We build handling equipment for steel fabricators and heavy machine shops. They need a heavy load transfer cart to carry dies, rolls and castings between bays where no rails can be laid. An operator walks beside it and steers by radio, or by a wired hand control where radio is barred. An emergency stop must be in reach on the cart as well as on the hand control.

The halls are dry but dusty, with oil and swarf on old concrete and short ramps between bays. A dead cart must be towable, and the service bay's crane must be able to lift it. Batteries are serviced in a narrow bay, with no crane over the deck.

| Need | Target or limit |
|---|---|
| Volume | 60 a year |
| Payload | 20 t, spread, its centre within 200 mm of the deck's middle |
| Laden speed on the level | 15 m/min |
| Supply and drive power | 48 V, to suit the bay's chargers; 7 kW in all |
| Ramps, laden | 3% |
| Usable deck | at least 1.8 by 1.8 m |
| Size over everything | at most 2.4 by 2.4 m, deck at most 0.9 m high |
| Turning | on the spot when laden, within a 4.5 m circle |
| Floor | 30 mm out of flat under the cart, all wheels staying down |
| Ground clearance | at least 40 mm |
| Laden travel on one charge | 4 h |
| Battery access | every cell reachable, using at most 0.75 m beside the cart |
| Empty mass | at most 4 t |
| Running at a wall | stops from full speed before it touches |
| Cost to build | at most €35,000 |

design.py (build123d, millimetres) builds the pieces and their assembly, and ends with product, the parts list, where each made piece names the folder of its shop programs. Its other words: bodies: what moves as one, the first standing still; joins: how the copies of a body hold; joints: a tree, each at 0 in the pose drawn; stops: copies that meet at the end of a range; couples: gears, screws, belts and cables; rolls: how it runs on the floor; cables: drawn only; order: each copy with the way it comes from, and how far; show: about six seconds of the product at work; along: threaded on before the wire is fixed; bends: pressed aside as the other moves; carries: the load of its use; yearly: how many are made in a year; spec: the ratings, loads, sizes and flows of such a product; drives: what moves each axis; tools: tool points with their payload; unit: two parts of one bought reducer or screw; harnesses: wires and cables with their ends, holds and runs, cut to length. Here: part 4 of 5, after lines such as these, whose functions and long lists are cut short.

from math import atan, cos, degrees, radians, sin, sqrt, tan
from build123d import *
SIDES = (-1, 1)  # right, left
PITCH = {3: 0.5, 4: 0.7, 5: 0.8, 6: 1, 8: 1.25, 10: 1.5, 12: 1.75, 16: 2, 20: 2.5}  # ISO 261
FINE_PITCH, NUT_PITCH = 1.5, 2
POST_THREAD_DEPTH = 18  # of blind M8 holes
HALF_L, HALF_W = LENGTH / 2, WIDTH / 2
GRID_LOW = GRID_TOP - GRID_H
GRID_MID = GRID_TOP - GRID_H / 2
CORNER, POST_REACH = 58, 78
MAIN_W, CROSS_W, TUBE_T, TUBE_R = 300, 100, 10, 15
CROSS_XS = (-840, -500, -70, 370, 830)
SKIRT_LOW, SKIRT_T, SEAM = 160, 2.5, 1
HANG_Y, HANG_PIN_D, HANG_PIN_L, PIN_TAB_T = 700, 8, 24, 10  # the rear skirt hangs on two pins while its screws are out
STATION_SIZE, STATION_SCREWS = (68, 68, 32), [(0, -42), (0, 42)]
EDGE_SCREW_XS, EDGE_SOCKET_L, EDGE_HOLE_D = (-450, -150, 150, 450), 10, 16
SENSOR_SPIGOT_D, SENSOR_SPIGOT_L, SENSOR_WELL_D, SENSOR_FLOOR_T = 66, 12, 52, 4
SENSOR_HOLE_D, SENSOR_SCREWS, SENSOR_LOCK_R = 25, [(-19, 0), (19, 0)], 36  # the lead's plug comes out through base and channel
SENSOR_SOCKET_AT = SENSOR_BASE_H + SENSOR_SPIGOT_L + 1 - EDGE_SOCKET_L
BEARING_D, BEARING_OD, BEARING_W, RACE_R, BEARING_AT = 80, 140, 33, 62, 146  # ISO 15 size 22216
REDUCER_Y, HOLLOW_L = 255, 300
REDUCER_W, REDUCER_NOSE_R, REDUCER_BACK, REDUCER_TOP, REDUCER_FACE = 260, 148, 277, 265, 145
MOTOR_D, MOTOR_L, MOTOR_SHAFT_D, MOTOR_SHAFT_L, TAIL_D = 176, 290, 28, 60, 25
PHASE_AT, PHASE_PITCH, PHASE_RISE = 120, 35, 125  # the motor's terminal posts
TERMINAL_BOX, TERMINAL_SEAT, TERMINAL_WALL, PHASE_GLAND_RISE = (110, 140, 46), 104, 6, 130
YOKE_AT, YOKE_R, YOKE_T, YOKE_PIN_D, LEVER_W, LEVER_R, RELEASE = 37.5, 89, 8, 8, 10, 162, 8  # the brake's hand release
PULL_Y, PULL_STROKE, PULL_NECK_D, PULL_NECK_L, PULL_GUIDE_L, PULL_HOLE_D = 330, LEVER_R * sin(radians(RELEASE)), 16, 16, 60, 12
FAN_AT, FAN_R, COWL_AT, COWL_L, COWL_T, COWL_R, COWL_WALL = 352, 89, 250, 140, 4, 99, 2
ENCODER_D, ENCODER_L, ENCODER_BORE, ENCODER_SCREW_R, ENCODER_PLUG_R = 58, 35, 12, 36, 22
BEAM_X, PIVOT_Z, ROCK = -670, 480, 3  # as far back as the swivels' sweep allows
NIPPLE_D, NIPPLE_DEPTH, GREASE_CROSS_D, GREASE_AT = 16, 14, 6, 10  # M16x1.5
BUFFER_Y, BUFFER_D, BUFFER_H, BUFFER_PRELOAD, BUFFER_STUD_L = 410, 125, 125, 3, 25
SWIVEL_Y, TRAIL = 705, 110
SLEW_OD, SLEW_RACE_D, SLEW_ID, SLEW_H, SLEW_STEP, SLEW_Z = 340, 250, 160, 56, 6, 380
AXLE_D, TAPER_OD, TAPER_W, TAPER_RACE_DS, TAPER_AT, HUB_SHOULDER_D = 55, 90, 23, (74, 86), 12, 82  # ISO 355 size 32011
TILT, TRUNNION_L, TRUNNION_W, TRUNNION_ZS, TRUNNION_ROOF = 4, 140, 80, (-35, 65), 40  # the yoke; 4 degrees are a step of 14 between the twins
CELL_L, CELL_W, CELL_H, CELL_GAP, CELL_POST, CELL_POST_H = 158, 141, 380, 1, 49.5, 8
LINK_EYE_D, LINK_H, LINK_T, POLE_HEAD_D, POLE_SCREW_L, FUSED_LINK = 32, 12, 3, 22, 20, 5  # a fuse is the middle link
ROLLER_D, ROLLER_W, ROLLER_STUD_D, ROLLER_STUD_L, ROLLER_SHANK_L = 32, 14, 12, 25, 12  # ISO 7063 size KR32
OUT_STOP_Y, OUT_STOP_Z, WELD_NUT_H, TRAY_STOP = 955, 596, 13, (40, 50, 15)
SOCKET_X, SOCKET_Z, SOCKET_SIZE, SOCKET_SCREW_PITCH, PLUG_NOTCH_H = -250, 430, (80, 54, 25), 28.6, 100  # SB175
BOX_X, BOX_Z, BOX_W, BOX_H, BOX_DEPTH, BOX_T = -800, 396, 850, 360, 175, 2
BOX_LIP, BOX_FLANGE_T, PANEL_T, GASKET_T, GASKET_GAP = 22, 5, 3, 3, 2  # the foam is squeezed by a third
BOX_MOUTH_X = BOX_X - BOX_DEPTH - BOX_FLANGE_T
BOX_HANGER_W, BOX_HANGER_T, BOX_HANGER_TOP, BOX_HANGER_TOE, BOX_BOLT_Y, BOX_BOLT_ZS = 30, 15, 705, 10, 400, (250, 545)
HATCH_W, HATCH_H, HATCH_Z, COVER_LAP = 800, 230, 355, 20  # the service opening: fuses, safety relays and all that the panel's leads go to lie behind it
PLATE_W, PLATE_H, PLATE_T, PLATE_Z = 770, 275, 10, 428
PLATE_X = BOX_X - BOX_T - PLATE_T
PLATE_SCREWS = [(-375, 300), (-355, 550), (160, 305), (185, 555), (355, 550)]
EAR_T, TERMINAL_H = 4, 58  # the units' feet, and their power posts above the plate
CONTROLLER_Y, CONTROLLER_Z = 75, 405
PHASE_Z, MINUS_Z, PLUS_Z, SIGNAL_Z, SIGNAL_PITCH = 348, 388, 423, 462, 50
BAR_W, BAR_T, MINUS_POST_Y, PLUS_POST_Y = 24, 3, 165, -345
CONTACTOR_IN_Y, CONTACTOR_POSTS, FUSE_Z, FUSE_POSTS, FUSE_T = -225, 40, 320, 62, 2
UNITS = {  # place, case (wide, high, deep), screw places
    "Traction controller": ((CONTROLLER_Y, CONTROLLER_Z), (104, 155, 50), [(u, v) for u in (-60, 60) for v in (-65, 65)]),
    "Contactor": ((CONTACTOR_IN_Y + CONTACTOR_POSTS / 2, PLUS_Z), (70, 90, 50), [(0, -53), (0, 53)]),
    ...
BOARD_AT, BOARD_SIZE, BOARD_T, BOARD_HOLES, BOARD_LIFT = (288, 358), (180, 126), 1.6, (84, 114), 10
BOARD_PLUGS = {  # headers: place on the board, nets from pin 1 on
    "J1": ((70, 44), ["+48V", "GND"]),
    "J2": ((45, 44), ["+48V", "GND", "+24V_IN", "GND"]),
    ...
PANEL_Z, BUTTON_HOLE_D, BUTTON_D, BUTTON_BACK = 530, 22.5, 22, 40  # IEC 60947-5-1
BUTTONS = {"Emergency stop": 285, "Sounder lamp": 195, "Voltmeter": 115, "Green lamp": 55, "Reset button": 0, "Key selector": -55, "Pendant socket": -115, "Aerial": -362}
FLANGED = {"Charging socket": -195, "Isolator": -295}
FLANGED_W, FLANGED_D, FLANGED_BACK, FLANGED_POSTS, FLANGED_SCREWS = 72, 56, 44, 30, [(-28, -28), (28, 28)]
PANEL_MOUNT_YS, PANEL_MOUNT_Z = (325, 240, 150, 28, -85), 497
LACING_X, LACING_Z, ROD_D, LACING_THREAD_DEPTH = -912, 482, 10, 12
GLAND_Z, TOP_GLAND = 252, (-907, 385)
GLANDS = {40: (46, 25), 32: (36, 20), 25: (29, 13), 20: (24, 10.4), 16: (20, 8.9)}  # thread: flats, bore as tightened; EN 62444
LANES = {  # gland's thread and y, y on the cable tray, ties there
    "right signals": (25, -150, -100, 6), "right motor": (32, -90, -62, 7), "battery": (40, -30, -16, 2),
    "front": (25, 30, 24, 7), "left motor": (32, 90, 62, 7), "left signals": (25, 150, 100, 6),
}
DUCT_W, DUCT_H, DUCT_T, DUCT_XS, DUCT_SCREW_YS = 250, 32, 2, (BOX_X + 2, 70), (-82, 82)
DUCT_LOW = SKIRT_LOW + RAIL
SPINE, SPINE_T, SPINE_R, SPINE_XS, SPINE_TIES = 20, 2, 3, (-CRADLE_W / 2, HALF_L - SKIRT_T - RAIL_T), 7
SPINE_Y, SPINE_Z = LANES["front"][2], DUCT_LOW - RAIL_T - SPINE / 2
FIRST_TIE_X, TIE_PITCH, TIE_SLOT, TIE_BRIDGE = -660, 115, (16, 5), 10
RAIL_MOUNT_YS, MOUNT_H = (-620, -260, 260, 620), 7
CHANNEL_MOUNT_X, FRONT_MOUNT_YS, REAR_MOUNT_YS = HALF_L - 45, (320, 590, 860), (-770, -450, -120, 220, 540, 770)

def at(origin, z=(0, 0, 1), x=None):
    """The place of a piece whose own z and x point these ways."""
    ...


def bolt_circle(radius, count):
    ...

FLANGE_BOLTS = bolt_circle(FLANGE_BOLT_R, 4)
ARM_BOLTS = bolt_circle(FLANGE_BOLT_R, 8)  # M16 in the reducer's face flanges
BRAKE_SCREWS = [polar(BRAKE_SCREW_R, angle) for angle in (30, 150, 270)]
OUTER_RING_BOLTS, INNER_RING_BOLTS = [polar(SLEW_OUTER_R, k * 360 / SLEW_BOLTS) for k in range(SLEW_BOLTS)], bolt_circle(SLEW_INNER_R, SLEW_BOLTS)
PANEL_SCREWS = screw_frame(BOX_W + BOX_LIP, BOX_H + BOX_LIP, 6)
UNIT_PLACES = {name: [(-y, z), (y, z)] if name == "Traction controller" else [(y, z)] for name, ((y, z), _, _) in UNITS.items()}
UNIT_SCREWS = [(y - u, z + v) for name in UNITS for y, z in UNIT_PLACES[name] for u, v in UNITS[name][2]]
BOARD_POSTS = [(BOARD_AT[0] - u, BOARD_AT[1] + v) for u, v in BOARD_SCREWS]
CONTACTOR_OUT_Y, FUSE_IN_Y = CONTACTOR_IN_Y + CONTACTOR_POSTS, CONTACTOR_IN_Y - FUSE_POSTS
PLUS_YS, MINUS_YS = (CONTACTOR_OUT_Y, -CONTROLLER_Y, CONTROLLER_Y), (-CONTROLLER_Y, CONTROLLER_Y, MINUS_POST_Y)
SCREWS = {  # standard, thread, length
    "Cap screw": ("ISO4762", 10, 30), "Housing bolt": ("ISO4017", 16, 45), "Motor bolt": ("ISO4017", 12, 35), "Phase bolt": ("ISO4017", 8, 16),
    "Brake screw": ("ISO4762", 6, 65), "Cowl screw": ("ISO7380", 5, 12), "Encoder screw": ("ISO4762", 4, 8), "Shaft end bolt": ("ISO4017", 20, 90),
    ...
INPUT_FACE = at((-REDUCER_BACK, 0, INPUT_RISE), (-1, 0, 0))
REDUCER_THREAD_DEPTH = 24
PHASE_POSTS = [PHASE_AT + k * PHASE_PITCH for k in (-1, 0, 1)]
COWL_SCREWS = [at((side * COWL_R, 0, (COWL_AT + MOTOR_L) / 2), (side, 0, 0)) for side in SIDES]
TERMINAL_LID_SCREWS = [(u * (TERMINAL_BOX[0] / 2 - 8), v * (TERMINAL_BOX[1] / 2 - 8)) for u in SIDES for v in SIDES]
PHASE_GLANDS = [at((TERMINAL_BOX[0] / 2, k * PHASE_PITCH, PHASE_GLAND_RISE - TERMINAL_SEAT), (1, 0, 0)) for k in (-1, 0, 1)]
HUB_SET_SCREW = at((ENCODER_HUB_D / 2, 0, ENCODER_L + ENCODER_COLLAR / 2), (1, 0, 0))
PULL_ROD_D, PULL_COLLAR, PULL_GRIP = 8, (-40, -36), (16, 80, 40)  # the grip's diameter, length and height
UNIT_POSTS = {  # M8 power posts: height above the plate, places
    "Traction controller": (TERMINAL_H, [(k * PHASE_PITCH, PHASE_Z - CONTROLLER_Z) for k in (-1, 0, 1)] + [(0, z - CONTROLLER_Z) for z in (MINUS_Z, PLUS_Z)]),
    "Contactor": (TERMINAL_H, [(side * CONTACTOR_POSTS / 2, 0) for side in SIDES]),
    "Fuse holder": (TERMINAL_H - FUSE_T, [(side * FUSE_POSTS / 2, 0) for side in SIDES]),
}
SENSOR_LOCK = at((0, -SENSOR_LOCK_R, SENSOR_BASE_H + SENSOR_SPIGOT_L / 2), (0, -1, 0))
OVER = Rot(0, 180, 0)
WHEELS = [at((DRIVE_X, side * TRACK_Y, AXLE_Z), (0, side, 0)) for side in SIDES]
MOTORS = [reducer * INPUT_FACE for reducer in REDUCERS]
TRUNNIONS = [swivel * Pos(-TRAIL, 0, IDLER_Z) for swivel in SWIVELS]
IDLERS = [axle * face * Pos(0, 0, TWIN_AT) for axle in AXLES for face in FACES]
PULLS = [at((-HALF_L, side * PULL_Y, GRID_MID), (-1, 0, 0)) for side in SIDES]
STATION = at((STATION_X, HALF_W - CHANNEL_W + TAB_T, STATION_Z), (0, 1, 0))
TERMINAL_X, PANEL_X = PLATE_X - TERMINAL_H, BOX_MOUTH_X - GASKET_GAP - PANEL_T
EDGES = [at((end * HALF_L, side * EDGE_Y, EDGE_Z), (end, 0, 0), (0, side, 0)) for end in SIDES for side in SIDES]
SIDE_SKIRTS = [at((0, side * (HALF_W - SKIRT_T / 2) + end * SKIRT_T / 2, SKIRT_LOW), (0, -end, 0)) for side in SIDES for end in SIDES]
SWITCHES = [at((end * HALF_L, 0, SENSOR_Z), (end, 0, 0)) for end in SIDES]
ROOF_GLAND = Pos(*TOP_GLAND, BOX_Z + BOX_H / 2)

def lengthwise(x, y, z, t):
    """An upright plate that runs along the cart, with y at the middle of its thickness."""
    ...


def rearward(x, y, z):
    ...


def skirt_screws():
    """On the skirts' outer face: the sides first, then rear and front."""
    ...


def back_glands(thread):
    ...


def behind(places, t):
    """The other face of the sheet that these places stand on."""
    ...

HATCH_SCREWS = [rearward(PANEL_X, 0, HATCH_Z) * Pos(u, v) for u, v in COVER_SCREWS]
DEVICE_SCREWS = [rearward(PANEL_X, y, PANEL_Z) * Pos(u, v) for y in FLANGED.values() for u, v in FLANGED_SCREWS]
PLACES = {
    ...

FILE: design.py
    "Rear tie mount": [Pos(-CHANNEL_MOUNT_X, y, GRID_LOW) * OVER for y in REAR_MOUNT_YS],
    "Stop station": [STATION],
    "Station screw": [STATION * Pos(u, v, EAR_T) for u, v in STATION_SCREWS],
    "Electrical box": [rearward(BOX_X, 0, BOX_Z)],
    "Box end": [lengthwise(BOX_X, side * (BOX_W - BOX_T) / 2, BOX_Z, BOX_T) for side in SIDES],
    "Box flange": [rearward(BOX_X - BOX_DEPTH, 0, BOX_Z)],
    "Panel gasket": [rearward(BOX_MOUTH_X, 0, BOX_Z)],
    "Box clinch nut": [at((BOX_X, y, z), (1, 0, 0)) for y, z in PLATE_SCREWS],
    "Battery gland": back_glands(40),
    "Battery gland nut": behind(back_glands(40), BOX_T),
    "Power gland": back_glands(32),
    "Power gland nut": behind(back_glands(32), BOX_T),
    "Signal gland": back_glands(25),
    "Signal gland nut": behind(back_glands(25), BOX_T),
    "Sensor gland": [ROOF_GLAND],
    "Sensor gland nut": behind([ROOF_GLAND], BOX_T),
    "Box bolt": [rearward(BOX_X - BOX_T, side * BOX_BOLT_Y, z) for side in SIDES for z in BOX_BOLT_ZS],
    "Mounting plate": [rearward(BOX_X - BOX_T, 0, PLATE_Z)],
    "Plate screw": [rearward(PLATE_X, y, z) for y, z in PLATE_SCREWS],
    **{name: [rearward(PLATE_X, y, z) for y, z in spots] for name, spots in UNIT_PLACES.items()},
    "Unit screw": [rearward(PLATE_X - EAR_T, y, z) for y, z in UNIT_SCREWS],
    "Minus post": [rearward(PLATE_X, MINUS_POST_Y, MINUS_Z)],
    "Plus post": [rearward(PLATE_X, PLUS_POST_Y, FUSE_Z)],
    "Plus bar": [at((TERMINAL_X, 0, PLUS_Z), (-1, 0, 0), (0, 1, 0))],
    "Minus bar": [at((TERMINAL_X, 0, MINUS_Z), (-1, 0, 0), (0, 1, 0))],
    "Main fuse": [rearward(TERMINAL_X + FUSE_T, *UNITS["Fuse holder"][0])],
    "Fuse bar": [at((TERMINAL_X, CONTACTOR_IN_Y, 0), (-1, 0, 0), (0, 0, 1))],
    "Bar bolt": [rearward(TERMINAL_X - BAR_T, y, z) for z, ys in ((MINUS_Z, MINUS_YS), (PLUS_Z, (*PLUS_YS, CONTACTOR_IN_Y)), (FUSE_Z, [CONTACTOR_IN_Y])) for y in ys],
    "Fuse bolt": [rearward(TERMINAL_X, FUSE_IN_Y, FUSE_Z)],
    "Terminal bolt": [rearward(TERMINAL_X, side * CONTROLLER_Y + k * PHASE_PITCH, PHASE_Z) for side in SIDES for k in (-1, 0, 1)] + [rearward(TERMINAL_X, PLUS_POST_Y, FUSE_Z)],
    "Board pillar": [rearward(PLATE_X, y, z) for y, z in BOARD_POSTS],
    "Interface board": [rearward(PLATE_X - BOARD_LIFT, *BOARD_AT)],
    "Board screw": [rearward(PLATE_X - BOARD_LIFT - BOARD_T, y, z) for y, z in BOARD_POSTS],
    "Lacing bar": [at((LACING_X, 0, LACING_Z), (0, 1, 0))],
    "Lacing bar screw": [at((LACING_X, side * BOX_W / 2, LACING_Z), (0, side, 0)) for side in SIDES],
    "Control panel": [rearward(BOX_MOUTH_X - GASKET_GAP, 0, BOX_Z)],
    "Panel clinch nut": behind(DEVICE_SCREWS + HATCH_SCREWS, PANEL_T),
    **{name: [rearward(PANEL_X, y, PANEL_Z)] for name, y in (BUTTONS | FLANGED).items()},
    "Button nut": behind([rearward(PANEL_X, y, PANEL_Z) for y in BUTTONS.values()], PANEL_T),
    "Device screw": [screw * Pos(0, 0, EAR_T) for screw in DEVICE_SCREWS],
    "Device bolt": [at((PANEL_X + FLANGED_BACK, y + side * FLANGED_POSTS / 2, PANEL_Z), (1, 0, 0)) for y in FLANGED.values() for side in SIDES],
    "Panel tie mount": behind([rearward(PANEL_X, y, PANEL_MOUNT_Z) for y in PANEL_MOUNT_YS], PANEL_T),
    "Panel screw": [rearward(PANEL_X, 0, BOX_Z) * Pos(u, v) for u, v in PANEL_SCREWS],
    "Cover gasket": [rearward(PANEL_X, 0, HATCH_Z)],
    "Box cover": [rearward(PANEL_X - GASKET_GAP, 0, HATCH_Z)],
    "Cover screw": [screw * Pos(0, 0, GASKET_GAP + BOX_T) for screw in HATCH_SCREWS],

    "Switch base": SWITCHES,
    "Switch base screw": [switch * Pos(u, v, SENSOR_FLOOR_T) for switch in SWITCHES for u, v in SENSOR_SCREWS],
    "Obstacle switch": SWITCHES,
    "Switch screw": [switch * SENSOR_LOCK for switch in SWITCHES],
    "Side skirt": SIDE_SKIRTS[:3],
    "Station skirt": SIDE_SKIRTS[3:],
    "Rear skirt": [at((SKIRT_T - HALF_L, 0, SKIRT_LOW), (-1, 0, 0))],
    "Front skirt": [at((HALF_L - SKIRT_T, 0, SKIRT_LOW), (1, 0, 0))],
    "Rear contact edge": EDGES[:2],
    "Front contact edge": EDGES[2:],
    "Edge screw": behind([edge * Pos(x) for edge in EDGES for x in EDGE_SCREW_XS], SKIRT_T),
    "Skirt screw": skirt_screws(),
}


def copies(name, share=0, of=1):
    """The names of a piece's copies, or of one share of them."""
    count = len(PLACES[name]) // of
    return [f"{name}-{share * count + k + 1}" for k in range(count)]


def place_of(copy):
    name, _, number = copy.rpartition("-")
    return PLACES[name][int(number) - 1]


def way_of(copy, own=(0, 0, 1)):
    """Where a direction of the piece points in the cart."""
    place = place_of(copy)
    return [round(v, 4) + 0 for v in (place * Pos(*own)).position - place.position]


def placed(name, piece):
    return [place * piece for place in PLACES[name]]


# Pieces

BLUE, YELLOW, BLACK, GREY, MACHINE = "#3f7fb0 paint", "#e39600 paint", "#1c1c1c paint", "#c8cac6 paint", "#5b6770 paint"
S235, S355, SHEET, SHAFT_STEEL = "mild steel S235", "structural steel S355", "steel DC01", "alloy steel 42CrMo4"


def made(material, finish, *names):
    return {name: {"folder": name.lower().replace(" ", "_"), "material": material, "finish": finish} for name in names}


def thread(d, start, end, male=False, pitch=None):
    return {"male": male, "d": d, "pitch": pitch or PITCH[d], "from": list(start), "to": list(end)}


def tapped(d, places, depth, pitch=None):
    return [thread(d, place.position, (place * Pos(0, 0, -depth)).position, pitch=pitch) for place in places]


def neck(d, length, pitch=FINE_PITCH):
    return [thread(d, (0, 0, 0), (0, 0, -length), True, pitch)]


def nut_thread(d, height, pitch=FINE_PITCH):
    return [thread(d, (0, 0, 0), (0, 0, height), pitch=pitch)]


def bought(name, material, finish, grams, threads=None):
    return {"bought": name, "material": material, "finish": finish, "grams": grams, **({"threads": threads} if threads else {})}


def post_threads(name):
    height, posts = UNIT_POSTS[name]
    return tapped(8, [Pos(u, v, height) for u, v in posts], POST_THREAD_DEPTH)


REDUCER = "shaft-mounted helical-bevel reducer KA97, 125:1, 4300 N m, hollow shaft 70"
MOTOR = "brushless traction motor 48 V 3.5 kW 1500 rpm 22 N m, flange FF215, IP54, with Hall sensors and thermistor"
BRAKE = "spring-applied brake 40 N m, 48 V 40 W, with hand release and release switch"
PULL, ROLLER = "turn-to-lock T-handle Bowden pull, M16x1.5", "stud-type needle track roller KR32, 32 x 14, M12x1.5"
ENCODER = "hollow-shaft incremental encoder 58 mm, 1024 pulses, 12 V"
DRIVE_BEARING, IDLER_BEARING = "spherical roller bearing 22216, 80 x 140 x 33", "tapered roller bearing 32011, 55 x 90 x 23"
SLEWING_RING = "sealed four-point slewing bearing 160 x 340 x 56, static rating 500 kN"
FLANGED_THREADS = tapped(8, [Pos(side * FLANGED_POSTS / 2, 0, -FLANGED_BACK) * OVER for side in SIDES], POST_THREAD_DEPTH)
EDGE_THREADS = tapped(6, [Pos(x) * OVER for x in EDGE_SCREW_XS], 10)
GLAND_NAMES = dict(zip(("Battery", "Power", "Signal", "Sensor"), GLANDS))

PIECES = {
    **made(S235, BLUE, "Deck plate", "Side channel", "Front channel", "Rear channel", "Corner post", "Battery cradle", "Cradle block", "Side rail", "Front rail", "Rear rail",
           "Skirt tab", "Pin tab", "Station bracket", "Box hanger", "Tray bearer", "Middle bearer", "Cable spine", "Cable riser", "Stop block"),
    **made(S355, BLUE, "Main beam", "Cross beam", "Outrigger", "Lifting lug", "Pedestal cheek", "Pedestal tie", "Pivot hanger", "Torque bracket", "Buffer seat",
           "Tray track"),
    **made(S355, BLACK, "Beam web", "Beam belly plate", "Beam top plate", "Pivot boss", "Swivel pad", "Fork plate", "Fork leg", "Trunnion yoke", "Torque arm", "Seal cap", "Blind cap",
           "Saddle cap"),
    **made(S235, "zinc steel", "Keeper plate", "Shaft end plate", "Lacing bar"),
    **made(S235, BLACK, "Battery tray", "Tray front", "Tray back", "Tray eye", "Roller bar", "Tray stop"),
    **made("PP", "grey plastic", "Tray lid"),
    **made(S235, YELLOW, "Side skirt", "Station skirt", "Front skirt", "Rear skirt"),
    **made(SHEET, GREY, "Electrical box", "Box end", "Box cover", "Control panel"),
    **made(S235, GREY, "Box flange"),
    **made("foam", "black rubber", "Panel gasket", "Cover gasket"),  # closed-cell EPDM, self-adhesive
    **made("galvanised steel DX51D", "zinc steel", "Cable tray"),
    **made("cast steel", BLACK, "Drive wheel core", "Idler wheel core"),
    **made("rubber", "#4a3a26 rubber", "Drive tread", "Idler tread"),  # polyurethane of 95 Shore A, cast and cured on the core
    **made("ductile iron", BLACK, "Bearing housing"),
    **made(SHAFT_STEEL, "steel", "Drive shaft", "Pivot pin", "Idler axle", "Trunnion pin"),
    **made("steel C45", "steel", "Shaft sleeve"),
    **made(SHEET, "steel", "Locating ring"),
    **made("phosphor bronze", "bronze", "Pivot bush"),
    **made("copper", "tin", "Fuse bar", "Plus bar", "Minus bar"),
    **made("aluminium 6061-T6", "aluminium", "Mounting plate"),
    **made("FR4", "green", "Interface board"),
    **{name: {"bought": f"{standard} M{d}x{length}"} for name, (standard, d, length) in SCREWS.items()},
    "Skirt screw": {"bought": "ISO7380 M6x10", "finish": YELLOW},
    "Box clinch nut": {"bought": "CLINCH M5"},
    "Panel clinch nut": {"bought": "CLINCH M5"},
    "Hanging pin": {"bought": f"ISO2338 {HANG_PIN_D}x{HANG_PIN_L}"},
    "Weld nut": bought("hexagon weld nut DIN 929 M16", "steel", BLUE, 30, nut_thread(16, WELD_NUT_H, PITCH[16])),
    "Wheel key": bought("parallel key DIN 6885 A 25 x 14 x 125", "steel", "steel", 330),
    "Reducer key": bought("parallel key DIN 6885 A 20 x 12 x 220", "steel", "steel", 405),
    "Shaft locknut": bought("locknut of size KM16, M80x2, with friction ring", "steel", "steel", 400, nut_thread(BEARING_D, 15, NUT_PITCH)),
    "Axle locknut": bought("locknut of size KM11, M55x2, with friction ring", "steel", "steel", 160, nut_thread(AXLE_D, 11, NUT_PITCH)),
    "Grease nipple": bought("grease nipple DIN 3404 M16x1.5", "steel", "zinc steel", 35, neck(NIPPLE_D, 8)),
    "Drive bearing inner": bought(DRIVE_BEARING, "steel", "steel", 1200),
    "Drive bearing outer": bought(DRIVE_BEARING, "steel", "steel", 900),
    "Idler bearing cone": bought(IDLER_BEARING, "steel", "steel", 380),
    "Idler bearing cup": bought(IDLER_BEARING, "steel", "steel", 180),
    "Slewing outer ring": bought(SLEWING_RING, "steel", "blackened steel", 15500, tapped(16, [Pos(x, y, SLEW_H) for x, y in OUTER_RING_BOLTS], SLEW_H - SLEW_STEP)),
    "Slewing inner ring": bought(SLEWING_RING, "steel", "blackened steel", 10000),
    "Housing seal": bought("shaft seal DIN 3760 100 x 125 x 12", "rubber NBR", "black rubber", 75),
    "Cap seal": bought("shaft seal DIN 3760 75 x 100 x 10", "rubber NBR", "black rubber", 50),
    "Hub seal": bought("shaft seal DIN 3760 70 x 90 x 10", "rubber NBR", "black rubber", 40),
    "Trunnion bush": bought("flanged wrapped bush ISO 3547, PTFE-lined, 40 x 44 x 26", "steel", "tin", 60),
    "Hub cap": bought("pressed steel hub cap 90", "steel", "zinc steel", 130),
    "Rock buffer": bought("polyurethane rubber buffer 125 x 125, 90 Shore A, 2.3 kN/mm, stud M16", "rubber", "#b5482a rubber", 2100, neck(16, BUFFER_STUD_L, PITCH[16])),
    "Torque bush": bought("bonded torque-arm bush 20 x 60 x 36", "steel", "blackened steel", 350),
    "Reducer housing": bought(REDUCER, "cast iron", MACHINE, 105000, tapped(12, [INPUT_FACE * Pos(x, y) for x, y in FLANGE_BOLTS], REDUCER_THREAD_DEPTH)
                              + tapped(16, [at((x, side * REDUCER_FACE, z), (0, side, 0)) for side in SIDES for x, z in ARM_BOLTS], REDUCER_THREAD_DEPTH)),
    "Reducer output": bought(REDUCER, "steel", "steel", 30000),
    "Reducer input": bought(REDUCER, "steel", "steel", 1800),
    "Motor stator": bought(MOTOR, "aluminium", MACHINE, 22000, tapped(8, [at((0, PHASE_RISE, z), (0, 1, 0)) for z in PHASE_POSTS], POST_THREAD_DEPTH)
                           + tapped(5, COWL_SCREWS, 12) + tapped(6, [Pos(x, y, MOTOR_L) for x, y in BRAKE_SCREWS], 14)),
    "Motor rotor": bought(MOTOR, "steel", "steel", 11000),
    "Terminal box": bought(MOTOR, "aluminium", MACHINE, 550, tapped(5, [Pos(x, y, TERMINAL_BOX[2]) for x, y in TERMINAL_LID_SCREWS], 14)
                           + tapped(16, PHASE_GLANDS, TERMINAL_WALL, FINE_PITCH)),
    "Terminal lid": bought("terminal box lid 110 x 140 with bonded gasket", "aluminium", MACHINE, 240),
    "Phase gland": bought("cable gland M16x1.5", "PA6", "grey plastic", 12, neck(16, 9)),
    "Brake disc": bought(BRAKE, "steel", "#6b4a32 paint", 450),
    "Brake pressure plate": bought(BRAKE, "steel", "steel", 1100),
    "Brake magnet": bought(BRAKE, "steel", "zinc steel", 3200),
    "Brake lever": bought(BRAKE, "steel", "zinc steel", 300),
    "Pull guide": bought(PULL, "steel", "zinc steel", 70, neck(PULL_NECK_D, PULL_NECK_L)),
    "Pull handle": bought(PULL, "steel", "red plastic", 60),
    "Motor fan": bought("motor impeller 178 mm, bore 25", "PP", "black plastic", 125),
    "Fan cowl": bought("motor cowl 202 mm with encoder seat", "steel", MACHINE, 2200, tapped(4, [Pos(side * ENCODER_SCREW_R, 0, COWL_L) for side in SIDES], COWL_T)),
    "Encoder body": bought(ENCODER, "aluminium", "aluminium", 250),
    "Encoder hub": bought(ENCODER, "steel", "steel", 40, tapped(4, [HUB_SET_SCREW], 4)),
    "Encoder set screw": {"bought": "ISO4026 M4x4"},
    "Cell": bought("sealed lead-acid traction cell 2 V 440 Ah, 158 x 141 x 380", "PP", "#3a3d40 plastic", 25000,
                   tapped(10, [Pos(side * CELL_POST, 0, CELL_H + CELL_POST_H) for side in SIDES], 22)),
    "Long cell link": bought("insulated flexible cell connector 50 mm2, 142 centres", "copper", "black plastic", 130),
    "Short cell link": bought("insulated flexible cell connector 50 mm2, 60 centres", "copper", "black plastic", 80),
    **{name: bought("insulated pole screw M10 x 20", "steel", "black plastic", 22, neck(10, POLE_SCREW_L, PITCH[10])) for name in ("Cell bolt", "Pole bolt")},
    "Roller stud": bought(ROLLER, "steel", "steel", 50, [thread(ROLLER_STUD_D, (0, 0, -ROLLER_SHANK_L), (0, 0, -ROLLER_STUD_L), True, FINE_PITCH)]),
    "Tray roller": bought(ROLLER, "steel", "steel", 50),
    "Grommet": bought("grommet for an 18 mm hole in 6 mm plate", "rubber EPDM", "black rubber", 3),
    "Battery socket": bought("battery connector SB175, 175 A 600 V", "PC", "#2f55a4 plastic", 180),
    "Traction controller": bought("brushless traction controller 48 V 240 A, CAN, with precharge, brake output and a safe enable for each direction", "aluminium", "black plastic", 1300, post_threads("Traction controller")),
    "Contactor": bought("main contactor 48 V 250 A, coil 24 V 13 W, with mirror contact", "PA6-GF30", "black plastic", 900, post_threads("Contactor")),
    "Fuse holder": bought("ANL fuse holder 400 A", "PA6-GF30", "black plastic", 160, post_threads("Fuse holder")),
    "Main fuse": bought("ANL fuse 250 A 80 V", "copper", "tin", 35),
    "Tray fuse": bought("insulated cell connector with sealed fuse 250 A 80 V, 142 centres", "copper", "black plastic", 170),
    "Control fuse": bought("fuse block with fuse 5 A 80 V", "PA6", "grey plastic", 30),
    "Radio receiver": bought("radio remote receiver 24 V 3 W, CAN, with two stop relays and SMA socket", "ABS", "#e0b000 plastic", 350),
    "Aerial": bought("stub aerial 433 MHz for a 22 mm hole, SMA", "ABS", "black plastic", 60, neck(BUTTON_D, 14)),
    "Safety relay": bought("two-channel emergency stop relay 24 V 2 W, monitored reset, 2 NO 6 A", "PA6", "yellow plastic", 200),
    "Edge relay": bought("safety relay for two circuits of 8k2 contact edges 24 V 2 W, 2 NO 2 A", "PA6", "yellow plastic", 200),
    "Converter": bought("DC-DC converter 48 V to 24 V 120 W", "aluminium", "aluminium", 300),
    "PLC": bought("compact PLC 24 V 4 W, CAN", "ABS", "grey plastic", 320),
    **{name: bought("stand-off insulator M8 x 58", "bakelite", "#a02820 plastic", 80, neck(8, PLATE_T - 1, PITCH[8]) + tapped(8, [Pos(0, 0, TERMINAL_H)], POST_THREAD_DEPTH))
       for name in ("Minus post", "Plus post")},
    "Board pillar": bought("hexagon pillar M3 x 10, male-female", "brass", "brass", 2, neck(3, 6, PITCH[3]) + tapped(3, [Pos(0, 0, BOARD_LIFT)], 7)),
    "Emergency stop": bought("emergency stop button 22 mm, twist release, 2 NC, 24 V 3 A", "PA6", "red plastic", 60, neck(BUTTON_D, 14)),
    "Stop station": bought("emergency stop button in an IP65 case, twist release, 2 NC, 24 V 3 A, M12", "PC", "red plastic", 180),
    "Sounder lamp": bought("flashing lamp with sounder 22 mm, 24 V 3 W", "PC", "#ff5a1e plastic", 90, neck(BUTTON_D, 14)),
    "Voltmeter": bought("panel voltmeter 22 mm, 0 to 100 V", "PC", "black plastic", 30, neck(BUTTON_D, 14)),
    "Green lamp": bought("LED pilot lamp 22 mm, 24 V 0.5 W", "PC", "green plastic", 20, neck(BUTTON_D, 14)),
    "Reset button": bought("push button 22 mm, 1 NO, 24 V 3 A", "PA6", "blue plastic", 35, neck(BUTTON_D, 14)),
    "Key selector": bought("key switch 22 mm, pendant or radio, 2 changeovers and 1 NO, 24 V 3 A", "zinc", "chrome", 70, neck(BUTTON_D, 14)),
    "Pendant socket": bought("panel socket 22 mm, 10 poles, 24 V 5 A", "zinc", "chrome", 45, neck(BUTTON_D, 14)),
    "Button nut": bought("panel nut M22x1.5", "PA6", "black plastic", 3, nut_thread(BUTTON_D, 6)),
    "Isolator": bought("battery isolator switch 48 V 300 A", "PA6-GF30", "red plastic", 280, FLANGED_THREADS),
    "Charging socket": bought("charging socket 48 V 80 A with pilot contact and fuse", "PA6-GF30", "black plastic", 240, FLANGED_THREADS),
    **{f"{name} gland": bought(f"cable gland M{d}x1.5 with multiple seal insert", "PA6", "grey plastic", d, neck(d, 9)) for name, d in GLAND_NAMES.items()},
    **{f"{name} gland nut": bought(f"gland nut M{d}x1.5", "PA6", "grey plastic", 3, nut_thread(d, 5)) for name, d in GLAND_NAMES.items()},
    **{name: bought("adhesive cable tie mount 20 x 20", "PA6", "black plastic", 2) for name in ("Rail tie mount", "Front tie mount", "Rear tie mount", "Panel tie mount")},
    "Edge trim": bought("clip-on edge trim 6 x 10 for 2 mm sheet", "rubber EPDM", "black rubber", 39),
    "Front contact edge": bought("safety contact edge 34 x 110 x 960 on its carrier, four-wire through type without resistor, 24 V, socket 170 from one end", "aluminium", "#26282a plastic", 2500, EDGE_THREADS),
    "Rear contact edge": bought("safety contact edge 34 x 110 x 960 on its carrier, four-wire through type without resistor, 24 V, socket 95 from one end", "aluminium", "#26282a plastic", 2500, EDGE_THREADS),
    "Obstacle switch": bought("diffuse photoelectric obstacle switch 0.3 to 3 m, 24 V 1 W, IP66", "ABS", "#e6e0c4 plastic", 160),
    "Switch base": bought("mounting base 84 mm with gasket and brass insert", "ABS", "#e6e0c4 plastic", 70,
                          tapped(4, [SENSOR_LOCK * Pos(0, 0, SENSOR_SPIGOT_D / 2 - SENSOR_LOCK_R)], (SENSOR_SPIGOT_D - SENSOR_WELL_D) / 2)),
}


# Joins. The welds are MAG fillet and butt welds, whose beads are not drawn
# Cheeks and hangers are finished first, and are clamped on ground setting bars while they are welded in.

ENDS = ("Rear", "Front")


def joined(kind, name, to):
    """Each copy to the copy of the other piece that has the same share of the list."""
    many, few = copies(name), copies(to)
    return [[copy, few[k * len(few) // len(many)], kind] for k, copy in enumerate(many)]


def crossed(name, to):
    return [[a, b, "weld"] for a in copies(name) for b in copies(to)]


def tab_seat(x, y, z):
    if abs(x) > HALF_L - 2 * POST_REACH and abs(y) > HALF_W - 2 * POST_REACH:
        return f"Corner post-{2 * (y > 0) + (x > 0) + 1}"
    return f"Side channel-{(y > 0) + 1}" if abs(y) > abs(x) else f"{ENDS[x > 0]} channel-1"


JOINS = [
    *[join for name in ("Main beam", "Cross beam", "Outrigger", "Side channel", "Rear channel", "Front channel", "Corner post", "Lifting lug") for join in crossed(name, "Deck plate")],
    *[join for name in ("Outrigger", "Pedestal cheek", "Pedestal tie", "Stop block", "Battery cradle") for join in joined("weld", name, "Main beam")],
    *[join for name in ("Outrigger", "Corner post", "Lifting lug", "Battery cradle") for join in joined("weld", name, "Side channel")],
    *[join for name in ("Cross beam", "Rear channel", "Front channel") for join in crossed(name, "Main beam")],
    *[[post, f"{ENDS[k % 2]} {name}-1", "weld"] for k, post in enumerate(copies("Corner post")) for name in ("channel", "rail")],
    *joined("weld", "Corner post", "Side rail"), *joined("weld", "Battery cradle", "Side rail"),
    *[join for name in ("Cradle block", "Tray track", "Weld nut") for join in joined("weld", name, "Battery cradle")],
    *[[tie, cheek, "weld"] for k in (0, 1) for tie in copies("Pedestal tie", k, 2) for cheek in copies("Pedestal cheek", k, 2)],
    *[[name, f"Cross beam-{n}", "weld"] for n in (1, 2) for name in (f"Pivot hanger-{n}", *copies("Buffer seat"))],
    *[[bracket, "Cross beam-5", "weld"] for bracket in copies("Torque bracket")],
    *[[hanger, "Cross beam-1", "weld"] for hanger in copies("Box hanger")], *crossed("Box hanger", "Tray bearer"),
    *crossed("Middle bearer", "Battery cradle"), *crossed("Cable spine", "Middle bearer"), *crossed("Cable spine", "Front rail"),
    *[[name, tab_seat(*place_of(name).position), "weld"] for name in copies("Skirt tab") + copies("Pin tab")],
    *crossed("Cable riser", "Front rail"), *crossed("Cable riser", "Front channel"), ["Station bracket-1", "Side channel-2", "weld"],
    *[join for name in ("Beam belly plate", "Beam top plate", "Pivot boss", "Swivel pad") for join in crossed(name, "Beam web")],
    *joined("weld", "Fork leg", "Fork plate"), *joined("weld", "Trunnion yoke", "Fork leg"), *joined("weld", "Tray stop", "Roller bar"),
    *[join for name in ("Tray front", "Tray back", "Roller bar") for join in joined("weld", name, "Battery tray")],
    *[[eye, end, "weld"] for eye, end in zip(copies("Tray eye"), ("Tray front-1", "Tray back-1", "Tray back-2", "Tray front-2"))],
    *crossed("Box end", "Electrical box"), *crossed("Box end", "Box flange"), *crossed("Box flange", "Electrical box"),
    *joined("overmould", "Drive tread", "Drive wheel core"), *joined("overmould", "Idler tread", "Idler wheel core"),
    # The drive wheel is shrunk on, and its fit alone carries the peak torque; the seals are drawn at their nominal sizes
    *[join for name, to in (("Drive wheel core", "Drive shaft"), ("Drive bearing inner", "Drive shaft"), ("Housing seal", "Bearing housing"), ("Cap seal", "Seal cap"),
                            ("Trunnion bush", "Idler axle"), ("Idler bearing cup", "Idler wheel core"), ("Hub seal", "Idler wheel core"), ("Hub cap", "Idler wheel core"),
                            ("Pivot bush", "Pivot boss"), ("Torque bush", "Torque arm"), ("Motor fan", "Motor rotor"), ("Hanging pin", "Pin tab"),
                            ("Box clinch nut", "Electrical box"), ("Panel clinch nut", "Control panel")) for join in joined("press", name, to)],
    *joined("rests", "Cell", "Battery tray"), *joined("rests", "Tray lid", "Battery tray"), *joined("clamp", "Edge trim", "Cable tray"),
    *[join for name, to in (("Rail tie mount", "Front rail"), ("Front tie mount", "Front channel"), ("Rear tie mount", "Rear channel"), ("Panel tie mount", "Control panel"),
                            ("Panel gasket", "Box flange"), ("Cover gasket", "Control panel")) for join in joined("glue", name, to)],
]


# Order of assembly. The frame is welded, and its running gear fitted, with the deck down.
# Terminal bolts go in with their units, and are taken out again for the cable lugs

UP, DOWN, FORWARD, BACK = [0, 0, 1], [0, 0, -1], [1, 0, 0], [-1, 0, 0]
HANDS = ("right", "left")


def put(names, way, travel):
    return {"put": [names] if isinstance(names, str) else list(names), "from": list(way), "travel": travel}


def each(names, way, travel):
    return [put(name, way, travel) for name in names]


def axial(names, travel):
    """Steps for copies that go in along their own axes."""
    ways = {}
    for name in names:
        ways.setdefault(tuple(way_of(name)), []).append(name)
    return [put(same, way, travel) for way, same in ways.items()]


def share(k, *names):
    return [copy for name in names for copy in copies(name, k, 2)]


def group(name, first, *steps):
    return {"group": name, "steps": [{"put": [first] if isinstance(first, str) else first}, *steps]}


def frame_steps():
    lowered = lambda *names: [put(copies(name), DOWN, 700) for name in names]
    cradles = [step for k, side in enumerate(SIDES) for step in (
        group(f"cradle {k + 1}", f"Battery cradle-{k + 1}", put(share(k, "Tray track", "Cradle block"), [0, side, 0], 600), put(f"Weld nut-{k + 1}", BACK, 20)),
        put(f"@cradle {k + 1}", DOWN, 700))]
    return [{"put": ["Deck plate-1"]},
            *lowered("Main beam", "Cross beam", "Pedestal cheek", "Pedestal tie", "Pivot hanger", "Buffer seat", "Outrigger", "Side channel", "Rear channel", "Front channel",
                     "Corner post", "Lifting lug", "Stop block", "Torque bracket", "Skirt tab", "Pin tab", "Station bracket"),
            *cradles, *lowered("Box hanger", "Tray bearer", "Middle bearer", "Cable riser", "Side rail", "Rear rail", "Front rail", "Cable spine", "Rock buffer"),
            put(copies("Hanging pin"), BACK, 30)]

def wheelset_steps(k):
    n, out = k + 1, [0, SIDES[k], 0]
    steps = [put(f"Wheel key-{n}", way_of(f"Wheel key-{n}", (1, 0, 0)), 30),
             group(f"drive wheel {n}", f"Drive wheel core-{n}", {"put": [f"Drive tread-{n}"], "in_place": "poured"}), put(f"@drive wheel {n}", out, 300),
             put(f"Shaft sleeve-{n}", out, 120)]
    for m in (2 * k + 1, 2 * k + 2):
        way = way_of(f"Bearing housing-{m}")
        steps += [group(f"housing {m}", f"Bearing housing-{m}", put(f"Housing seal-{m}", way, 80)), put(f"@housing {m}", way, 450)]
        if way == out:
            steps.append(put(f"Locating ring-{n}", way, 80))
        steps += [put([f"Drive bearing inner-{m}", f"Drive bearing outer-{m}"], way, 450), put(f"Shaft locknut-{m}", way, 450)]
    inward = way_of(f"Seal cap-{n}")
    steps += [group(f"cap {n}", f"Seal cap-{n}", put(f"Cap seal-{n}", out, 40)), put(f"@cap {n}", inward, 400), put(f"Blind cap-{n}", out, 40),
              *axial(copies("Cap screw", k, 2), 40), put(f"Reducer key-{n}", way_of(f"Reducer key-{n}", (1, 0, 0)), 30)]
    return [*steps, put(f"Saddle cap-{n}", DOWN, 150), put(copies("Housing bolt", 2 * k, 4), inward, 60)]


def gearmotor_steps(k):
    n = k + 1
    return [group(f"geared motor {n}", [f"Reducer {part}-{n}" for part in ("housing", "output", "input")],
                  put(share(k, "Motor stator", "Motor rotor", "Terminal box"), BACK, 80), put(copies("Motor bolt", k, 2), BACK, 40),
                  put([f"Brake {part}-{n}" for part in ("disc", "pressure plate", "magnet", "lever")], BACK, 140), put(copies("Brake screw", k, 2), BACK, 80),
                  put(f"Motor fan-{n}", BACK, 80), put(f"Fan cowl-{n}", BACK, 200), *axial(copies("Cowl screw", k, 2), 20),
                  put([f"Encoder body-{n}", f"Encoder hub-{n}"], BACK, 40), put(copies("Encoder screw", k, 2), BACK, 20), *axial([f"Encoder set screw-{n}"], 10),
                  put(copies("Phase bolt", k, 2), UP, 50), *axial(copies("Phase gland", k, 2), 20)),
            put(f"@geared motor {n}", [0, -SIDES[k], 0], HOLLOW_L)]


def torque_arm_steps(k):
    n, inward = k + 1, [0, -SIDES[k], 0]
    return [put(f"Shaft end plate-{n}", inward, 30), put(f"Shaft end bolt-{n}", inward, 100),
            group(f"arm {n}", f"Torque arm-{n}", put(f"Torque bush-{n}", inward, 40)), put(f"@arm {n}", inward, 60), put(copies("Arm bolt", k, 2), inward, 50)]


def drive_steps(k):
    """Wheelset, geared motor and torque arm are built on the bench. Seven bolts hold the unit, and it comes and goes straight down, past the cable tray."""
    n, out = k + 1, [0, SIDES[k], 0]
    return [group(f"drive {n}", f"Drive shaft-{n}", *wheelset_steps(k), *gearmotor_steps(k), *torque_arm_steps(k)), put(f"@drive {n}", DOWN, 500),
            put(copies("Housing bolt", 2 * k + 1, 4), out, 60), put(copies("Saddle bolt", k, 2), DOWN, 70), put(f"Bush bolt-{n}", out, 70)]


def idler_steps(m):
    bearing = lambda j: [f"Idler bearing cone-{j}", f"Idler bearing cup-{j}"]
    out, inward = way_of(f"Hub cap-{m}"), way_of(f"Hub cap-{m}", DOWN)
    return [group(f"idler {m}", f"Idler wheel core-{m}", {"put": [f"Idler tread-{m}"], "in_place": "poured"},
                  put(bearing(2 * m - 1), inward, 60), put(f"Hub seal-{m}", inward, 40), put(bearing(2 * m), out, 60)),
            put(f"@idler {m}", out, 130), put(f"Axle locknut-{m}", out, 40), put(f"Hub cap-{m}", out, 30)]


def swivel_steps(k):
    n = k + 1
    return [group(f"swivel {n}", f"Fork plate-{n}", *each(share(k, "Fork leg", "Trunnion yoke"), DOWN, 30),
                  group(f"axle {n}", f"Idler axle-{n}", *axial(copies("Trunnion bush", k, 2), 40)), put(f"@axle {n}", DOWN, 100),
                  put(f"Trunnion pin-{n}", way_of(f"Trunnion yoke-{n}", BACK), 150), put(f"Trunnion screw-{n}", DOWN, 80),
                  put([f"Slewing inner ring-{n}", f"Slewing outer ring-{n}"], UP, 30), put(copies("Inner ring screw", k, 2), UP, 80),
                  *idler_steps(2 * n - 1), *idler_steps(2 * n)),
            put(f"@swivel {n}", DOWN, 150), put(copies("Outer ring bolt", k, 2), UP, 200)]


def beam_steps():
    return [group("balance beam", "Beam web-1", *each(["Beam belly plate-1", "Beam web-2"], FORWARD, 50), put("Pivot boss-1", FORWARD, 240),
                  put(copies("Swivel pad"), DOWN, 60), put("Beam top plate-1", UP, 30), *axial(copies("Pivot bush"), 100),
                  *swivel_steps(0), *swivel_steps(1)),
            put("@balance beam", DOWN, 600), put("Pivot pin-1", FORWARD, 320),
            {"put": ["Keeper plate-1"], "path": [[0, 0, 15], [60, 0, 0]]}, put(copies("Keeper bolt"), FORWARD, 40), put("Grease nipple-1", FORWARD, 20)]


def fitted(*names):
    return [step for name in names for step in axial(copies(name), 25)]


def duct_steps():
    return [{"put": ["Cable tray-1"], "path": [[0, 0, 5], [-1100, 0, 0]]}, *fitted("Cable tray screw", "Edge trim")]


def box_steps():
    return [*fitted("Rail tie mount", "Front tie mount", "Rear tie mount", "Switch base", "Switch base screw", "Stop station", "Station screw"),
            *[put(share(k, "Pull guide", "Pull handle"), BACK, 80) for k in (0, 1)],
            group("box", "Electrical box-1", *[put(f"Box end-{k + 1}", [0, side, 0], 20) for k, side in enumerate(SIDES)],
                  *fitted("Box flange", "Box clinch nut", *[f"{name} {part}" for name in GLAND_NAMES for part in ("gland", "gland nut")]),
                  group("switchgear", "Mounting plate-1", *fitted(*UNITS, "Unit screw", "Minus post", "Plus post", "Main fuse", "Fuse bar", "Plus bar", "Minus bar", "Bar bolt", "Fuse bolt",
                                                                  "Terminal bolt", "Board pillar", "Interface board", "Board screw")),
                  {"put": ["@switchgear"], "path": [[-5, 0, 0], [0, 0, -5], [-200, 0, 0]]}, *fitted("Plate screw"), put("Lacing bar-1", BACK, 120),
                  *fitted("Lacing bar screw", "Panel gasket")),
            put("@box", BACK, 320), *fitted("Box bolt"),
            group("panel", "Control panel-1", *fitted("Panel clinch nut"), *[put(f"{name}-1", BACK, 60) for name in BUTTONS | FLANGED],
                  *fitted("Button nut", "Device screw", "Device bolt", "Panel tie mount", "Cover gasket")),
            put("@panel", BACK, 120), *fitted("Panel screw", "Terminal lid", "Terminal lid screw", "Obstacle switch", "Switch screw")]


def battery_steps(k):
    n, out, inward = k + 1, [0, SIDES[k], 0], [0, -SIDES[k], 0]
    rollers = [put([stud, roller], way_of(stud), 30) for stud, roller in zip(copies("Roller stud", k, 2), copies("Tray roller", k, 2))]
    return [group(f"battery {n}", f"Battery tray-{n}", put(f"Tray front-{n}", out, 20), put(f"Tray back-{n}", inward, 20),
                  *[put(eye, way_of(eye, FORWARD), 20) for eye in copies("Tray eye", k, 2)], *axial(copies("Roller bar", k, 2), 20), put(f"Tray stop-{n}", UP, 20), *rollers,
                  put(share(k, "Battery socket", "Grommet"), out, 20), put(copies("Socket screw", k, 2), out, 40),
                  put(copies("Cell", k, 2), UP, 430),
                  put(share(k, "Long cell link", "Short cell link", "Tray fuse"), UP, 40), put(share(k, "Cell bolt", "Pole bolt"), UP, 50), put(f"Tray lid-{n}", UP, 20)),
            put(f"@battery {n}", out, 700), put(copies("Tray bolt", k, 2), out, 30), put(f"Out-stop bolt-{n}", BACK, 70)]


def skirt_steps():
    steps = [put("Box cover-1", BACK, 60), *fitted("Cover screw")]
    for k, end in enumerate(ENDS):
        name = f"{end.lower()} skirt"
        steps += [group(name, f"{end} skirt-1", *fitted(f"{end} contact edge"), *axial(copies("Edge screw", k, 2), 20)), put(f"@{name}", [SIDES[k], 0, 0], 90),
                  put((copies("Side skirt") + copies("Station skirt"))[2 * k:2 * k + 2], [0, SIDES[k], 0], 30)]
    return steps + fitted("Skirt screw")


ORDER = [*frame_steps(), *beam_steps(), *duct_steps(), *drive_steps(0), *drive_steps(1), *box_steps(), *battery_steps(0), *battery_steps(1), *skirt_steps()]


# Bodies and joints

BODIES = {"frame": ["Deck plate-1"],
          "beam": [copy for name in ("Beam web", "Beam belly plate", "Beam top plate", "Pivot boss", "Pivot bush", "Swivel pad", "Slewing outer ring", "Outer ring bolt") for copy in copies(name)]}
# The beam rocks as the swivel wheels follow an uneven floor, and so keeps both drive wheels loaded; its two buffers take a share of a load that lies to one side.
JOINTS = [{"name": "balance", "type": "hinge", "on": "frame", "moves": "beam", "at": [BEAM_X, 0, PIVOT_Z], "axis": FORWARD, "range": [-ROCK, ROCK], "holds_by": "load"}]
ROLLING = [[f"{hand} drive", f"Drive tread-{k + 1}"] for k, hand in enumerate(HANDS)]
for k, hand in enumerate(HANDS):
    BODIES |= {
        f"{hand} wheel": share(k, "Drive shaft", "Wheel key", "Drive wheel core", "Shaft sleeve", "Drive bearing inner", "Shaft locknut", "Reducer key", "Reducer output",
                               "Shaft end plate", "Shaft end bolt", "Drive tread"),
        f"{hand} rotor": share(k, "Motor rotor", "Reducer input", "Brake disc", "Motor fan", "Encoder hub", "Encoder set screw"),
        f"{hand} fork": share(k, "Fork plate", "Fork leg", "Trunnion yoke", "Trunnion pin", "Trunnion screw", "Slewing inner ring", "Inner ring screw"),
        f"{hand} axle": share(k, "Idler axle", "Trunnion bush", "Axle locknut", "Idler bearing cone"),
        f"{hand} pull": share(k, "Pull handle"),
        f"{hand} lever": share(k, "Brake lever"),
    }
    JOINTS += [
        {"name": f"{hand} drive", "type": "hinge", "on": "frame", "moves": f"{hand} wheel", "at": list(WHEELS[k].position), "axis": [0, 1, 0]},
        {"name": f"{hand} motor", "type": "hinge", "on": "frame", "moves": f"{hand} rotor", "at": list(MOTORS[k].position), "axis": FORWARD},
        {"name": f"{hand} swivel", "type": "hinge", "on": "beam", "moves": f"{hand} fork", "at": [BEAM_X, SIDES[k] * SWIVEL_Y, SLEW_Z + SLEW_H / 2], "axis": UP},
        {"name": f"{hand} trunnion", "type": "hinge", "on": f"{hand} fork", "moves": f"{hand} axle", "at": list(TRUNNIONS[k].position),
         "axis": way_of(f"Trunnion pin-{k + 1}"), "range": [-TILT, TILT], "holds_by": "load"},
        {"name": f"{hand} brake pull", "type": "slide", "on": "frame", "moves": f"{hand} pull", "at": list(PULLS[k].position), "axis": BACK, "range": [0, PULL_STROKE],
         "holds_by": share(k, "Pull guide", "Pull handle")},
        {"name": f"{hand} brake release", "type": "hinge", "on": "frame", "moves": f"{hand} lever", "at": list(PLACES["Brake lever"][k].position), "axis": [0, -1, 0], "range": [0, RELEASE]},
    ]
    for m, name in enumerate((f"{hand} idler", f"{hand} twin idler"), 2 * k):
        BODIES[f"{name} wheel"] = [copy for piece in ("Idler wheel core", "Idler bearing cup", "Hub seal", "Hub cap", "Idler tread") for copy in copies(piece, m, 4)]
        JOINTS.append({"name": name, "type": "hinge", "on": f"{hand} axle", "moves": f"{name} wheel", "at": list(IDLERS[m].position), "axis": way_of(f"Fork plate-{k + 1}", (0, 1, 0))})
        ROLLING.append([name, f"Idler tread-{m + 1}"])


def release_cable(k):
    """Wire and sheath of the Bowden pull that frees a brake, so that a dead cart can be towed by its lugs"""
    y, abutment = SIDES[k] * PULL_Y, (MOTORS[k] * Pos(0, LEVER_R, COWL_AT + COWL_L - 2 * COWL_T)).position
    over_tail = ["frame", [-230, SIDES[k] * (PULL_Y + REDUCER_Y) / 2, 590], [0.3, 0, -0.95]]  # clear of the roller bar and its stop
    way = [["frame", [x, y, GRID_MID], FORWARD] for x in (PULL_GUIDE_L - HALF_L, CROSS_XS[1] + CROSS_W / 2)] + [over_tail, ["frame", list(abutment), FORWARD]]
    handle = [f"{HANDS[k]} pull", [-HALF_L - PULL_COLLAR[0], y, GRID_MID], FORWARD]
    lever = [f"{HANDS[k]} lever", list((PLACES["Brake lever"][k] * Pos(0, LEVER_R)).position), FORWARD]
    return [{"d": 2, "finish": "steel", "through": [handle, *way, lever]}, {"d": 6, "finish": "black plastic", "through": way}]


# Wiring. No cable crosses a joint.
#   48 V, 160 A: both trays in series, each with its own fuse, then isolator, main fuse 250 A, contactor, copper bars, the two traction controllers.
#   48 V, 3 A: from behind the main fuse through the 5 A control fuse to converter, voltmeter and the controllers' logic and precharge.
#   The short lead to the control fuse has only the 250 A fuses before it, and is kept that short for this reason.
#   24 V, 2 A: from the converter through the board's 3 A fuse to PLC, radio, safety relays, sensors and lamps.
#   Each motor (85 A a phase), its Hall sensors, thermistor and encoder, and its brake (48 V, 0.9 A) with the release switch
#   hang on that side's controller: harnesses "motor" and "signals". A brake that is released by hand blocks travel.
#   Stop circuit, two channels A and B into the safety relay: rear button, side button, then by the key either the radio's stop relays
#   or the pendant's stop button. The relay feeds the contactor's coil and the controllers' enables: when it drops, the drives lose
#   their supply and the brakes close. It resets by the button, and only if the contactor's mirror contact shows that it has opened.
#   The two contact edges of an end form one chain: edge relay, right edge, left edge, and a single 8k2 end resistor on the board.
#   Only the whole chain reads 8k2. A pressed edge (short), a cut lead or a pulled plug (open) takes away both controllers' enable
#   for that direction alone, so the cart stops, and can still be backed off whatever it has met.
#   Obstacle switches, selector, the pendant's travel keys and the charger's pilot contact are inputs of the PLC; CAN joins PLC, radio and controllers.
#   The obstacle switch stops the cart 1 m short of a wall or machine; nearer than that it only creeps, at 3 m/min, and stops in 6 mm.
#   The control panel is wired on the bench. Its tails are plugged and bolted through the service opening, and it comes off with them.

LEFT, RIGHT = [0, 1, 0], [0, -1, 0]
BATTERY_AMPS, PHASE_AMPS, CHARGE_AMPS = 160, 85, 60
CONTROL_WIRE_D = 1.75
ON_BENCH, BY_HATCH = "Cover gasket-1", {"after": "Panel screw-1"}  # when the panel's leads are laid, and when their far ends are connected
CORE_COLOURS = {"GND": "blue", "+24V": "red", "+24V_IN": "red", "+48V": "brown", "CANH": "yellow", "CANL": "green", "COIL": "orange"}


def harness(name, after, ends, holds, runs, **conductors):
    return {"name": name, "after": after, "ends": ends, "holds": holds, "runs": runs, **conductors}


def through(holds):
    """A run from hold to hold, with the length that an easy S between them takes."""
    names, run = list(holds), []
    for a, b in zip(names, names[1:]):
        span = Vector(holds[b]["at"]) - Vector(holds[a]["at"])
        run += [a, round(span.length + 0.1 * span.cross(Vector(holds[a]["along"])).length) + 1]
    return run + names[-1:]


def sleeved(holds):
    return {"via": through(holds), "cover": "sleeve"}


def terminal(on, by, where, out, **words):
    return {"on": on, "by": by, "at": list(where), "out": list(out), **words}


def board_plug(ref):
    return {"board": "Interface board-1", "ref": ref} | ({"keyed": f"marked sleeve {ref}; both carry the same nets"} if ref in ("J6", "J7") else {})


def unit_end(name, by, dy=0, dz=0, copy=0, **words):
    y, z = UNIT_PLACES[name][copy]
    return terminal(f"{name}-{copy + 1}", by, (PLATE_X - UNITS[name][1][2], y + dy, z + dz), BACK, row=LEFT, **words)


def button_end(name, poles=2):
    x, y = PANEL_X + BUTTON_BACK, BUTTONS[name]
    return terminal(f"{name}-1", "ferrule", (x, y, PANEL_Z), FORWARD, pins={str(k + 1): [x, y + u, PANEL_Z + v] for k, (v, u) in enumerate(bolt_circle(7, poles))})


def device_lug(name, side):
    return terminal(f"{name}-1", "ring M8", (PANEL_X + FLANGED_BACK, FLANGED[name] + side * FLANGED_POSTS / 2, PANEL_Z), DOWN, row=FORWARD)


def lane_holds(lane, bundle_d):
    """The lane's gland in the box, and its ties along the cable tray."""
    size, gland_y, y, ties = LANES[lane]
    number = [name for name in LANES if LANES[name][0] == size].index(lane) + 1
    kind = next(name for name, d in GLAND_NAMES.items() if d == size)
    holds = {"gland": {"by": f"{kind} gland-{number}", "at": [BOX_X + 6, gland_y, GLAND_Z], "along": FORWARD}}
    return holds | {f"tie{k + 1}": {"tie": "Cable tray-1", "at": [FIRST_TIE_X + k * TIE_PITCH, y, DUCT_LOW + DUCT_T + bundle_d / 2], "along": FORWARD} for k in range(ties)}


def in_gland(name):
    return {"by": name, "at": list((place_of(name) * Pos(0, 0, 6)).position), "along": way_of(name)}


def on_spine(bundle_d):
    first = LANES["front"][3]
    return {f"tie{k + 1}": {"tie": "Cable spine-1", "at": [FIRST_TIE_X + k * TIE_PITCH, SPINE_Y, SPINE_Z + (SPINE + bundle_d) / 2], "along": FORWARD}
            for k in range(first, first + SPINE_TIES)}


def on_mounts(name, bundle_d=5.4):
    return {f"{name.split()[0].lower()}{k + 1}": {"tie": copy, "at": list((place_of(copy) * Pos(0, 0, MOUNT_H + bundle_d / 2)).position), "along": LEFT}
            for k, copy in enumerate(copies(name))}


def from_board(ref, targets, amps=0.3):
    """Wires from the pins of a board plug, in their order."""
    return [[net, f"{ref}.{k + 1}", target, f"0.5 mm2 {CORE_COLOURS.get(net, 'white')}", amps] for k, (net, target) in enumerate(zip(BOARD_PLUGS[ref][1], targets))]


def pins(name, count):
    return [f"{name}.{k + 1}" for k in range(count)]


def sensor_cable(ref, first, target, target_pins=(1, 2, 3, 4)):
    nets, colours = BOARD_PLUGS[ref][1][first - 1:], {1: "brown", 2: "white", 3: "blue", 4: "black"}  # IEC 60947-5-2
    return {"kind": f"{len(target_pins)}x0.34 cable", "d": 5.2 if len(target_pins) > 3 else 4.8, "from": ref, "to": target,
            "cores": [[net, str(first + k), str(pin), colours[pin], 0.1] for k, (net, pin) in enumerate(zip(nets, target_pins))]}


def motor_cable(hand, kind, d, target, first, cores, amps=0.1):
    return {"kind": kind, "d": d, "from": "controller", "to": target,
            "cores": [[f"{hand} {net}", str(first + k), str(k + 1), colour, amps] for k, (net, colour) in enumerate(cores.items())]}


def edge_end(name, socket_at, **words):
    return terminal(name, "M8 4", (place_of(name) * Pos(socket_at, 0, -EDGE_SOCKET_L)).position, way_of(name, DOWN), **words)


def switch_end(number):
    name = f"Obstacle switch-{number}"
    return terminal(name, "M12 4", (place_of(name) * Pos(0, 0, SENSOR_SOCKET_AT)).position, way_of(name, DOWN))


def socket_middle(k):
    return (PLACES["Battery socket"][k] * Pos(0, 0, SOCKET_SIZE[2] / 2)).position
